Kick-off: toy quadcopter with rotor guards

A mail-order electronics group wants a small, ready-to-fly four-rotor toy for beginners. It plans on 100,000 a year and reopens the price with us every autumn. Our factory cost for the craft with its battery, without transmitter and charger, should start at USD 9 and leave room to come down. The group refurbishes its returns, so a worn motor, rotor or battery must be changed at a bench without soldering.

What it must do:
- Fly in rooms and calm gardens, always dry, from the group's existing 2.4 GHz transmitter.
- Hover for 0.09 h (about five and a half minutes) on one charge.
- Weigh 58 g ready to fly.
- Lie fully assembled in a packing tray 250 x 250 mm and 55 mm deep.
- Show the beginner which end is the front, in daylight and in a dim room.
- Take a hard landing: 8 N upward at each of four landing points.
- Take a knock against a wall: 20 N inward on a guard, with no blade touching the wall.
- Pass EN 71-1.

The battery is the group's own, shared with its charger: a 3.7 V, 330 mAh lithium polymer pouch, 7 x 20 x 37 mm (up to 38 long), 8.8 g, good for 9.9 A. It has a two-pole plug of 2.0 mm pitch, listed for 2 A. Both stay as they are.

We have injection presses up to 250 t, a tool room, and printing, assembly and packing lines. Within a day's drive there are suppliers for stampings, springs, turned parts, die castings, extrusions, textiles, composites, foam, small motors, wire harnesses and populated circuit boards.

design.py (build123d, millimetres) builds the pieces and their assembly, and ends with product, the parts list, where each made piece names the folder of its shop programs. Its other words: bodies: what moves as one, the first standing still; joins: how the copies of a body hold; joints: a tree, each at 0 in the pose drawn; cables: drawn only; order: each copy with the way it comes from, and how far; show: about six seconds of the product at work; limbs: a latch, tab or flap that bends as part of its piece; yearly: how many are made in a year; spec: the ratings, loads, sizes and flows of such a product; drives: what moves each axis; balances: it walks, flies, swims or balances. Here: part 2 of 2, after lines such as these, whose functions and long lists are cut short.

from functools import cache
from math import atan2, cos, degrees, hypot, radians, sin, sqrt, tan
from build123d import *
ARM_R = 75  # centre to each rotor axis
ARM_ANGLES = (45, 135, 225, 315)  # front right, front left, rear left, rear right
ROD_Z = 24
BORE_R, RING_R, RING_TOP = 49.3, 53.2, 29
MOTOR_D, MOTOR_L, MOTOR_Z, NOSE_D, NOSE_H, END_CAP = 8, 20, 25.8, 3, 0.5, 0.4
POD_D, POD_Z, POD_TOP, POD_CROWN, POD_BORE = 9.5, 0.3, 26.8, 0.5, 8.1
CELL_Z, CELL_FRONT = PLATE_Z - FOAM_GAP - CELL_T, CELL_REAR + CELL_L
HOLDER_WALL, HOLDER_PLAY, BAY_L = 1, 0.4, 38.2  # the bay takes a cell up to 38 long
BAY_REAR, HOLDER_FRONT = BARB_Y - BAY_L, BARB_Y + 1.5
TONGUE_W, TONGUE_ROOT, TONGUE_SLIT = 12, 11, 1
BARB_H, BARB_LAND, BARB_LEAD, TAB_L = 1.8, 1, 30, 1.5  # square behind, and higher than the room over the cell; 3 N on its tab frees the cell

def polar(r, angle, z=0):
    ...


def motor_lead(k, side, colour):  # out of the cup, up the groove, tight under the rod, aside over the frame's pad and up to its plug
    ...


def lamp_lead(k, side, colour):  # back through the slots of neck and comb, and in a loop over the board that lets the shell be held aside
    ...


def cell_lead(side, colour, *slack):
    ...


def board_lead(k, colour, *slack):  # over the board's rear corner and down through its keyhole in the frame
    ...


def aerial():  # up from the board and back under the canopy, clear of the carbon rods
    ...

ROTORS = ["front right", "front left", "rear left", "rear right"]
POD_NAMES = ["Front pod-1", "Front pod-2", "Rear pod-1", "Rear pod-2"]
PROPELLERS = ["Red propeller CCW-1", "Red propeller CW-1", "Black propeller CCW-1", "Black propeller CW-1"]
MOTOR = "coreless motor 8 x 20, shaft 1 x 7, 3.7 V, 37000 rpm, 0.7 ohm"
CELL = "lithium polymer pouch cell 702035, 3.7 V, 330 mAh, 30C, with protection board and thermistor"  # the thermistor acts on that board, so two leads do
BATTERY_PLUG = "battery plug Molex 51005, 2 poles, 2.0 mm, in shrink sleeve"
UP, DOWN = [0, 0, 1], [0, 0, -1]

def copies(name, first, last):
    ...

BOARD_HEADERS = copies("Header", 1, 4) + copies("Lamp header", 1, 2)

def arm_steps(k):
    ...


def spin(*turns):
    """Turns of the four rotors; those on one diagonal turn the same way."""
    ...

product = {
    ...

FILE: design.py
    "pieces": {
        "Shell": {"folder": "shell", "material": "PP", "finish": "#38393d plastic"},
        "Frame": {"folder": "frame", "material": "ABS", "finish": "black plastic"},
        "Battery holder": {"folder": "battery_holder", "material": "ABS", "finish": "black plastic"},
        "Lamp clamp": {"folder": "lamp_clamp", "material": "ABS", "finish": "black plastic"},
        "Front pod": {"folder": "pod", "material": "PA6", "finish": "#1450b4 plastic"},
        "Rear pod": {"folder": "pod", "material": "PA6", "finish": "black plastic"},
        "Foot": {"folder": "foot", "material": "TPE", "finish": "black rubber"},
        "Red propeller CCW": {"folder": "propeller_ccw", "material": "PP", "finish": "#e8283c plastic"},
        "Red propeller CW": {"folder": "propeller_cw", "material": "PP", "finish": "#e8283c plastic"},
        "Black propeller CCW": {"folder": "propeller_ccw", "material": "PP", "finish": "#38393d plastic"},
        "Black propeller CW": {"folder": "propeller_cw", "material": "PP", "finish": "#38393d plastic"},
        "Control board": {"folder": "control_board", "material": "FR4", "finish": "green plastic"},
        "Foam pad": {"folder": "foam_pad", "material": "foam", "finish": "dark grey foam"},
        "Rod": {"bought": "pultruded carbon square tube 3 x 3, bore 2, cut to 64", "material": "carbon fibre composite", "finish": "black plastic", "grams": 0.56},
        "Motor can": {"bought": MOTOR, "material": "steel, nickel plated", "finish": "nickel", "grams": 4.3},
        "Motor shaft": {"bought": MOTOR, "material": "stainless steel", "finish": "steel", "grams": 0.15},
        "LED": {"bought": "LED 3 mm white, 3 V 10 mA, legs cropped", "material": "epoxy", "finish": "clear", "grams": 0.1},
        "Header": {"bought": "board header Molex PicoBlade 53047-0210, 2 poles, 1.25 mm, 2.5 A with 26 AWG", "material": "nylon, tinned bronze", "finish": "#eee8d5 plastic", "grams": 0.06},
        "Lead plug": {"bought": "crimp plug Molex PicoBlade 51021-0200, 2 poles, 1.25 mm, 2.5 A with 26 AWG", "material": "nylon, tinned bronze", "finish": "white plastic", "grams": 0.05},
        "Lamp header": {"bought": "board header Molex PicoBlade 53047-0310, 3 poles, 1.25 mm, 0.8 A with 32 AWG", "material": "nylon, tinned bronze", "finish": "#eee8d5 plastic", "grams": 0.08},
        "Lamp plug": {"bought": "crimp plug Molex PicoBlade 51021-0300, 3 poles, 1.25 mm, 0.8 A with 32 AWG", "material": "nylon, tinned bronze", "finish": "white plastic", "grams": 0.06},
        "Cell": {"bought": CELL, "material": "foil pouch, lithium polymer", "finish": "silver foil", "grams": 8.8},
        "Battery plug": {"bought": BATTERY_PLUG, "material": "nylon, tinned bronze", "finish": "#eee8d5 plastic", "grams": 0.15},
        "Plug sleeve": {"bought": BATTERY_PLUG, "material": "polyolefin", "finish": "black plastic", "grams": 0.05},
        "Battery socket": {"bought": "battery socket Molex 51006, 2 poles, 2.0 mm", "material": "nylon, tinned bronze", "finish": "#eee8d5 plastic", "grams": 0.25},
        "Screw": {"bought": "TAPPING 1.4x4"},
    },
    "bodies": {"frame": ["Frame-1"], **{f"{name} rotor": [f"Motor shaft-{k + 1}", PROPELLERS[k]] for k, name in enumerate(ROTORS)}},
    "joins": [
        *[[f"Rod-{k + 1}", seat, how] for k in range(4) for seat in ("Frame-1", POD_NAMES[k]) for how in ("press", "glue")],  # toughened cyanoacrylate
        *[[f"Motor can-{k + 1}", POD_NAMES[k], "press"] for k in range(4)],
        *[[f"Foot-{k + 1}", POD_NAMES[k], "press"] for k in range(4)],
        *[[PROPELLERS[k], f"Motor shaft-{k + 1}", "press"] for k in range(4)],
        *[[name, "Control board-1", "solder"] for name in BOARD_HEADERS],
        *[[f"Lead plug-{n}", f"Header-{n}", "press"] for n in range(1, 5)],  # held by their contacts' springs and a friction lock
        *[[f"Lamp plug-{n}", f"Lamp header-{n}", "press"] for n in range(1, 3)],  # held likewise
        *[[name, "Frame-1", "glue"] for name in copies("Foam pad", 1, 3)],  # self-adhesive
        ["Cell-1", "Battery holder-1", "snap"],
    ],
    "joints": [{"name": name, "type": "hinge", "on": "frame", "moves": f"{name} rotor", "at": list(polar(ARM_R, angle, MOTOR_Z)), "axis": UP} for name, angle in zip(ROTORS, ARM_ANGLES)],
    "limbs": [{"name": "latch", "of": "Battery holder-1", "box": [[-TONGUE_W / 2 - 0.3, TONGUE_ROOT + 1, CELL_Z - 2], [TONGUE_W / 2 + 0.3, HOLDER_FRONT + 6, CELL_Z + BARB_H + 1]],
               "at": [0, TONGUE_ROOT + 1, CELL_Z - HOLDER_WALL / 2], "axis": [-1, 0, 0], "range": [0, 10]}],
    # 0.94 mN m an ampere, 0.7 ohm: rated at 1.5 A. A rotor hovers at 10,500 rpm on 1.2 A; at the controller's limit of 2.2 A it reaches 14,500 rpm and lifts 33 g.
    "drives": [{"joint": name, "by": [f"Motor can-{k + 1}", f"Motor shaft-{k + 1}"], "rated": 0.0013, "peak": 0.002, "speed": 87000, "brake": False} for k, name in enumerate(ROTORS)],
    # VBAT: the cell, 3.7 V, good for 9.9 A; 3 A in the hover and 8.8 A for 3 s at most, through its lead, the battery plug and socket (the only switch) and the board's lead to J7.
    # +3V0: regulator U4 from VBAT, 60 mA, for the controller U1, the motion sensor U2 and the radio U3 with its wire aerial on J8.
    # Motors: VBAT, switched by Q1 to Q4 (8 A) at J1 to J4 (2.5 A); red and blue leads turn clockwise, white and black anticlockwise; red or white takes pin 1, the plus.
    # They return through the ground pour and the shunt R12 to the cell's minus. Their pulses start a quarter period apart, so U1 reads each one's current as a step in its voltage.
    # A rotor at rest would draw 5.3 A: U1 holds each to a mean of 2.2 A, to 1.5 A after 3 s, and stops all four if one stays blocked for 0.2 s.
    # Lamps: VBAT through a resistor each, 10 mA, switched by Q5 at the three-pole J5 and J6; the red lead takes pin 1 to the anode, the black one pin 3 to the cathode. There are no brakes, encoders or fans.
    "cables": [
        *[motor_lead(k, side, colour) for k in range(4) for side, colour in zip((1, -1), (("black", "white"), ("red", "blue"))[k % 2])],
        *[lamp_lead(k, side, colour) for k in range(2) for side, colour in ((1, "red"), (-1, "black"))],
        cell_lead(1, "red", (-14, 29, 10.5), (-25.5, 31.5, 10), (-39.5, 27.5, 6.2)),
        cell_lead(-1, "black", (-14, 31, 7.5), (-24, 31, 7.5), (-37, 33, 5)),
        board_lead(0, "red", (2.4, -23.5, 11), (2.4, -31, 7.5)),
        board_lead(1, "black", (5, -26, 12.5), (5.5, -32.5, 7.5)),
        aerial(),
    ],
    "order": [
        {"put": ["Frame-1"]},
        *[step for k in range(4) for step in arm_steps(k)],
        {"put": ["Foam pad-1"], "from": UP, "travel": 20},
        {"group": "board", "steps": [{"put": ["Control board-1"]}, {"put": BOARD_HEADERS, "from": UP, "travel": 8}]},
        {"put": ["@board"], "from": UP, "travel": 20},
        {"put": copies("Screw", 1, 4), "from": UP, "travel": 20},
        {"put": ["Battery socket-1"], "from": DOWN, "travel": 10},  # it comes on the board's lead, which is pushed sideways into the keyholes
        # Each motor comes with its plug on: its leads slide up the pod's open groove, snap into the boss and slip in sideways between rod and pad
        *[step for n in range(1, 5) for step in (
            {"put": [f"Motor can-{n}", f"Motor shaft-{n}"], "from": DOWN, "travel": 36},
            {"put": [f"Foot-{n}"], "from": DOWN, "travel": 10},
            {"put": [f"Lead plug-{n}"], "from": UP, "travel": 15},
        )],
        {"group": "shell", "steps": [  # the lamps come with leads and plugs on; the leads are pressed into the slots of neck and comb
            {"put": ["Shell-1"]},
            {"put": copies("LED", 1, 2), "from": DOWN, "travel": 14},
            {"put": ["Lamp clamp-1"], "from": DOWN, "travel": 10},
            {"put": ["Screw-11"], "from": DOWN, "travel": 12},
        ]},
        {"put": copies("Lamp plug", 1, 2), "from": UP, "travel": 15},  # straight down through a front ring, while the shell waits on a stand 30 to one side
        {"put": ["@shell"], "from": UP, "travel": 30},
        {"put": copies("Screw", 5, 8), "from": DOWN, "travel": 45},
        {"put": copies("Foam pad", 2, 3), "from": DOWN, "travel": 25},
        {"put": ["Battery holder-1"], "from": DOWN, "travel": 25},
        {"put": copies("Screw", 9, 10), "from": DOWN, "travel": 25},
        {"put": ["Cell-1"], "from": [0, 1, 0], "travel": 45},
        {"put": ["Battery plug-1", "Plug sleeve-1"], "from": DOWN, "travel": 10},  # they come on the cell's lead
        {"put": PROPELLERS, "from": UP, "travel": 22},
    ],
    "show": [
        {"light": True, "seconds": 0.5},
        {"move": spin(1, 1, 1, 1), "seconds": 1.2},  # arming
        {"move": spin(5, 5, 5, 5), "seconds": 1.6, "steady": True},  # climb
        {"move": spin(7, 7, 9, 9), "seconds": 1.4, "steady": True},  # forward: the rear pair runs faster
        {"move": spin(11, 9, 13, 11), "seconds": 1.4, "steady": True},  # yaw: one diagonal runs faster
    ],
    "spec": {
        "grams": 58,
        "volts": 3.7,
        "run_hours": 0.09,
        "loads": [
            {"on": POD_NAMES[0], "newtons": 8, "way": UP, "at": list(polar(ARM_R, ARM_ANGLES[0], POD_Z))},  # a hard landing: 50 times the weight on four feet
            {"on": "Shell-1", "newtons": 20, "way": list(polar(1, ARM_ANGLES[2])), "at": list(polar(ARM_R + RING_R, ARM_ANGLES[0], ROD_Z))},  # a ring strikes a wall
        ],
    },
}
